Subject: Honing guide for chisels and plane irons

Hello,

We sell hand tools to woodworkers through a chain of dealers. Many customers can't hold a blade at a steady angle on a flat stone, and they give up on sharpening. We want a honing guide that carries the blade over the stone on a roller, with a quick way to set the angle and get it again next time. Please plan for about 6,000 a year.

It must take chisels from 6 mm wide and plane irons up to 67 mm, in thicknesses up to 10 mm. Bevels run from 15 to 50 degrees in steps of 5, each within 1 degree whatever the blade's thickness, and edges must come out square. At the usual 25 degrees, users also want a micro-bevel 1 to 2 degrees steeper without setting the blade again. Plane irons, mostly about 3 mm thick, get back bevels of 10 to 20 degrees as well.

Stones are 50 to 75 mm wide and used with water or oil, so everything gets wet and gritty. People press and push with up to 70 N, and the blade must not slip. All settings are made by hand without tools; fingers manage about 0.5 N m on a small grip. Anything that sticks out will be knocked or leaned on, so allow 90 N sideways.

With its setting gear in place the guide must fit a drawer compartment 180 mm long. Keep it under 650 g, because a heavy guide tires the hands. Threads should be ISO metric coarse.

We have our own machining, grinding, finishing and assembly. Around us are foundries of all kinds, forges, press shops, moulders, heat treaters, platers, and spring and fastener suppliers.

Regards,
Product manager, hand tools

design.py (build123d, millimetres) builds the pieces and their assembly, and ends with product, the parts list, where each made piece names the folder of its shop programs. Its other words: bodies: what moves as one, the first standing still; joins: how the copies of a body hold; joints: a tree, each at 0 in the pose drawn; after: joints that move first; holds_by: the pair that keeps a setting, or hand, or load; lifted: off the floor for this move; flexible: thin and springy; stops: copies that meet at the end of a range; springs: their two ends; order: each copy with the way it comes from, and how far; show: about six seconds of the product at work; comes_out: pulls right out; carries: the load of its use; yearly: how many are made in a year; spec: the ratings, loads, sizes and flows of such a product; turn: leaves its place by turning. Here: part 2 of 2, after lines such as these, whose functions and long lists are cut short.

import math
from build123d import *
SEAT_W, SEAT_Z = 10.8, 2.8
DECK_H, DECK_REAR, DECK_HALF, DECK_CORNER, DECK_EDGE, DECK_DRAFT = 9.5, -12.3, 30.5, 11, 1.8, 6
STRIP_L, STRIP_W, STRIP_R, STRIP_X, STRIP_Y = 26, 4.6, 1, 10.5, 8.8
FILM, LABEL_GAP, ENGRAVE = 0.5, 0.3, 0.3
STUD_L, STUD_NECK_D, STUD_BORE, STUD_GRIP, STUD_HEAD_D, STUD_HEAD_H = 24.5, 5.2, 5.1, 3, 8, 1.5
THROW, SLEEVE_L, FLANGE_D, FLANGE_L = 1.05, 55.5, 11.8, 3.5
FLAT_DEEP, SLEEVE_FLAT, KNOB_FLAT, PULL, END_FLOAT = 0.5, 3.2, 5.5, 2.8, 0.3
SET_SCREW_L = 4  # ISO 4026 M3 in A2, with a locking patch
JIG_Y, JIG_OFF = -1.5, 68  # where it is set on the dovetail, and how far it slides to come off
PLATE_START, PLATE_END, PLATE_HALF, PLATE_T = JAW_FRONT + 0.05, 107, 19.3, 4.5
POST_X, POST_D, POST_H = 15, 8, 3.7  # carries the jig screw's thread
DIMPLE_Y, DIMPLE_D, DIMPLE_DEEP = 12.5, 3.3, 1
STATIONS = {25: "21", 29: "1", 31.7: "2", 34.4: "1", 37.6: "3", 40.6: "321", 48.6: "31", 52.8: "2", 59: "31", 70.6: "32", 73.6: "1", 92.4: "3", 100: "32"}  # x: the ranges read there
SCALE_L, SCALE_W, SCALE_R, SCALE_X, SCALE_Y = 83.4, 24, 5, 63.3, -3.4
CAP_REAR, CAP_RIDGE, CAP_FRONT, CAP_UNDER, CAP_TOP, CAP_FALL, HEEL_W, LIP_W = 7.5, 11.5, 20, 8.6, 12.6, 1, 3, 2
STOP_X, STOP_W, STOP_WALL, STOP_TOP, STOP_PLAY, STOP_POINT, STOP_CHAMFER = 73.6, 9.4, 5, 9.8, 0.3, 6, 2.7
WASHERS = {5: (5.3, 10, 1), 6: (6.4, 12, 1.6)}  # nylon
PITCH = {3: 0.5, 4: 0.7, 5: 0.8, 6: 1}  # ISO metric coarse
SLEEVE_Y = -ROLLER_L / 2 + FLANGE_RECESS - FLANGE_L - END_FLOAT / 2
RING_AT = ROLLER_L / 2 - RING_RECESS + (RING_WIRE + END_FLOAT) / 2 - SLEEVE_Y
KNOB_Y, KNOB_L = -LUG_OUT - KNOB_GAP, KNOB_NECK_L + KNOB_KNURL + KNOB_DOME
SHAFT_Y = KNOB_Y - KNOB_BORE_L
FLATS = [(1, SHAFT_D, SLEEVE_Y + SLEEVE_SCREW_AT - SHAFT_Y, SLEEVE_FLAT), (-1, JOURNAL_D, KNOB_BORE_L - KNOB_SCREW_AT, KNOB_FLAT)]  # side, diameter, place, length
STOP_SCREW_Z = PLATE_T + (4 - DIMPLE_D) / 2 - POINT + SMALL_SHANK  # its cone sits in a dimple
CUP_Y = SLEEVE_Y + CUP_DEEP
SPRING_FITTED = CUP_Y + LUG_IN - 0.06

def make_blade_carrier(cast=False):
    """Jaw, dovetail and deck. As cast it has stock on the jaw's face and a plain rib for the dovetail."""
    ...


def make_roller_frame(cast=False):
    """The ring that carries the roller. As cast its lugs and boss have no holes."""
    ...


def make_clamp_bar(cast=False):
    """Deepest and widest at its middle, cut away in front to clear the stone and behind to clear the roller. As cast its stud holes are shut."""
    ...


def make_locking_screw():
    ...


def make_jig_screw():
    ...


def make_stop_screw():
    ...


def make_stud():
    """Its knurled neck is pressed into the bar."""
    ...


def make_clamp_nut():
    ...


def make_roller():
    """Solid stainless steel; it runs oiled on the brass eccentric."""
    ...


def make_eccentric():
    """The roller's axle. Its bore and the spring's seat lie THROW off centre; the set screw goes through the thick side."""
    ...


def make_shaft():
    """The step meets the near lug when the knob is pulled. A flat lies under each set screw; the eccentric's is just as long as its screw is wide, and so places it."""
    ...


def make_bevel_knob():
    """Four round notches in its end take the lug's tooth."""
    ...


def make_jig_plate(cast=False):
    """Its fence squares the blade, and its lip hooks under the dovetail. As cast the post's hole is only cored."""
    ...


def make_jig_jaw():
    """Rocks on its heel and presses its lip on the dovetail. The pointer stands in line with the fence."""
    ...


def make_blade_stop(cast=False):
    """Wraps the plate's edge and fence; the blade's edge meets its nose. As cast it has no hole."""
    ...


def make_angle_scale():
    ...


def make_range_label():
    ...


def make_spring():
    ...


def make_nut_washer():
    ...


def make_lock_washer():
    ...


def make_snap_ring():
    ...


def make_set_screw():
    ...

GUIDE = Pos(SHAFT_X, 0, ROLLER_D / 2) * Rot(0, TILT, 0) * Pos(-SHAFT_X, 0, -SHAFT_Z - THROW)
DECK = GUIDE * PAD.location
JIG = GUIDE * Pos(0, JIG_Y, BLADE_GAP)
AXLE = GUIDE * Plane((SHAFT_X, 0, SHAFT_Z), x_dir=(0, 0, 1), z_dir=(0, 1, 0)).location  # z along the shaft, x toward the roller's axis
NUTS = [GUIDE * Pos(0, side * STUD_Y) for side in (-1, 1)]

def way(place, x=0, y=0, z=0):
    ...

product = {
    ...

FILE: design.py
    "order": [
        {"put": ["Roller frame-1"]},
        {"group": "roller", "steps": [{"put": ["Eccentric-1"]}, {"put": ["Roller-1"], "from": way(AXLE, z=1), "travel": 60},
                                      {"put": ["Snap ring-1"], "from": way(AXLE, z=1), "travel": 12}, {"put": ["Spring-1"], "from": way(AXLE, z=-1), "travel": 10}]},
        {"put": ["@roller"], "from": way(GUIDE, x=1), "travel": 25},
        {"put": ["Shaft-1"], "from": way(AXLE, z=1), "travel": 95},
        {"put": ["Set screw-1"], "from": way(AXLE, x=1), "travel": 10},
        {"put": ["Bevel knob-1"], "from": way(AXLE, z=-1), "travel": 20},
        {"put": ["Set screw-2"], "from": way(AXLE, x=-1), "travel": 10},
        {"put": ["Blade carrier-1"], "from": way(DECK, z=1), "travel": 20},
        {"put": ["Range label-1"], "from": way(DECK, z=1), "travel": 10},
        {"put": ["Lock washer-1"], "from": way(DECK, z=1), "travel": 10},
        {"put": ["Locking screw-1"], "from": way(DECK, z=1), "travel": 25},
        {"group": "bar", "steps": [{"put": ["Clamp bar-1"]}, {"put": ["Stud-1", "Stud-2"], "from": way(GUIDE, z=-1), "travel": 32}]},
        {"put": ["@bar"], "from": way(GUIDE, z=-1), "travel": 25},
        {"put": ["Nut washer-1", "Nut washer-2"], "from": way(GUIDE, z=1), "travel": 25},
        {"put": ["Clamp nut-1", "Clamp nut-2"], "from": way(GUIDE, z=1), "travel": 25},
        {"group": "jig", "steps": [{"put": ["Jig plate-1"]}, {"put": ["Angle scale-1"], "from": way(JIG, z=1), "travel": 10},
                                   {"put": ["Blade stop-1"], "from": way(JIG, x=-1), "travel": 80}, {"put": ["Stop screw-1"], "from": way(JIG, z=1), "travel": 12},
                                   {"put": ["Jig jaw-1"], "from": way(JIG, z=1), "travel": 10}, {"put": ["Jig screw-1"], "from": way(JIG, z=1), "travel": 16}]},
        {"put": ["@jig"], "from": way(JIG, y=1), "travel": 75},
    ],
    "show": [
        {"move": {"stop screw": 720, "near nut": 1440, "far nut": 1440, "clamp": -4 * PITCH[5]}, "seconds": 0.9},
        {"move": {"angle": sorted(STATIONS)[7] - STOP_X}, "seconds": 0.8},
        {"move": {"stop screw": 0, "near nut": 0, "far nut": 0, "clamp": 0, "jig screw": 360, "jig jaw": PITCH[5]}, "seconds": 0.9},
        {"move": {"width": JIG_OFF}, "seconds": 1},
        {"move": {"roller": 720}, "seconds": 0.8},
        {"move": {"knob.slide": PULL}, "seconds": 0.3},
        {"move": {"knob.turn": 180}, "seconds": 0.7},
        {"move": {"knob.slide": 0}, "seconds": 0.2},
        {"move": {"roller": 0}, "seconds": 0.8},
    ],
    "carries": [{"on": ["Blade carrier-1"], "newtons": 80}],
    "spec": {"grams": 550, "loads": [
        {"joint": "near nut", "newton_metres": 0.5}, {"joint": "far nut", "newton_metres": 0.5},
        {"joint": "stop screw", "newton_metres": 0.3}, {"on": "Bevel knob-1", "newtons": 100}]},
}

if __name__ == "__main__":
    stud, nut, washer, set_screw = make_stud(), make_clamp_nut(), make_nut_washer(), make_set_screw()
    assembly = Compound(children=[
        GUIDE * make_roller_frame(),  # Roller frame-1
        GUIDE * make_blade_carrier(),  # Blade carrier-1
        DECK * Pos(STRIP_X, STRIP_Y, DECK_H - FILM) * make_range_label(),  # Range label-1
        DECK * Pos(0, 0, DECK_H) * make_lock_washer(),  # Lock washer-1
        DECK * Pos(0, 0, DECK_H + WASHERS[6][2]) * make_locking_screw(),  # Locking screw-1
        GUIDE * make_clamp_bar(),  # Clamp bar-1
        *[place * Pos(0, 0, -STUD_GRIP) * Rot(180, 0, 0) * stud for place in NUTS],  # Stud
        *[place * Pos(0, 0, SEAT_Z) * washer for place in NUTS],  # Nut washer
        *[place * Pos(0, 0, SEAT_Z + WASHERS[5][2]) * nut for place in NUTS],  # Clamp nut
        AXLE * Pos(THROW) * make_roller(),  # Roller-1
        AXLE * Pos(THROW, 0, SLEEVE_Y) * make_eccentric(),  # Eccentric-1
        AXLE * Pos(THROW, 0, SLEEVE_Y + RING_AT) * make_snap_ring(),  # Snap ring-1
        AXLE * Pos(0, 0, SHAFT_Y) * make_shaft(),  # Shaft-1
        AXLE * Pos(0, 0, CUP_Y - SPRING_FITTED) * make_spring(),  # Spring-1
        AXLE * Pos(0, 0, KNOB_Y) * Rot(0, 180, 0) * make_bevel_knob(),  # Bevel knob-1
        *[AXLE * Pos(side * (d / 2 - FLAT_DEEP + SET_SCREW_L), 0, SHAFT_Y + z) * Rot(0, side * 90, 0) * set_screw for side, d, z, _ in FLATS],  # Set screw
        JIG * make_jig_plate(),  # Jig plate-1
        JIG * Pos(SCALE_X, SCALE_Y, PLATE_T - FILM) * make_angle_scale(),  # Angle scale-1
        JIG * make_jig_jaw(),  # Jig jaw-1
        JIG * Pos(POST_X, 0, CAP_TOP) * make_jig_screw(),  # Jig screw-1
        JIG * Pos(STOP_X) * make_blade_stop(),  # Blade stop-1
        JIG * Pos(STOP_X, DIMPLE_Y, STOP_SCREW_Z) * make_stop_screw(),  # Stop screw-1
    ])
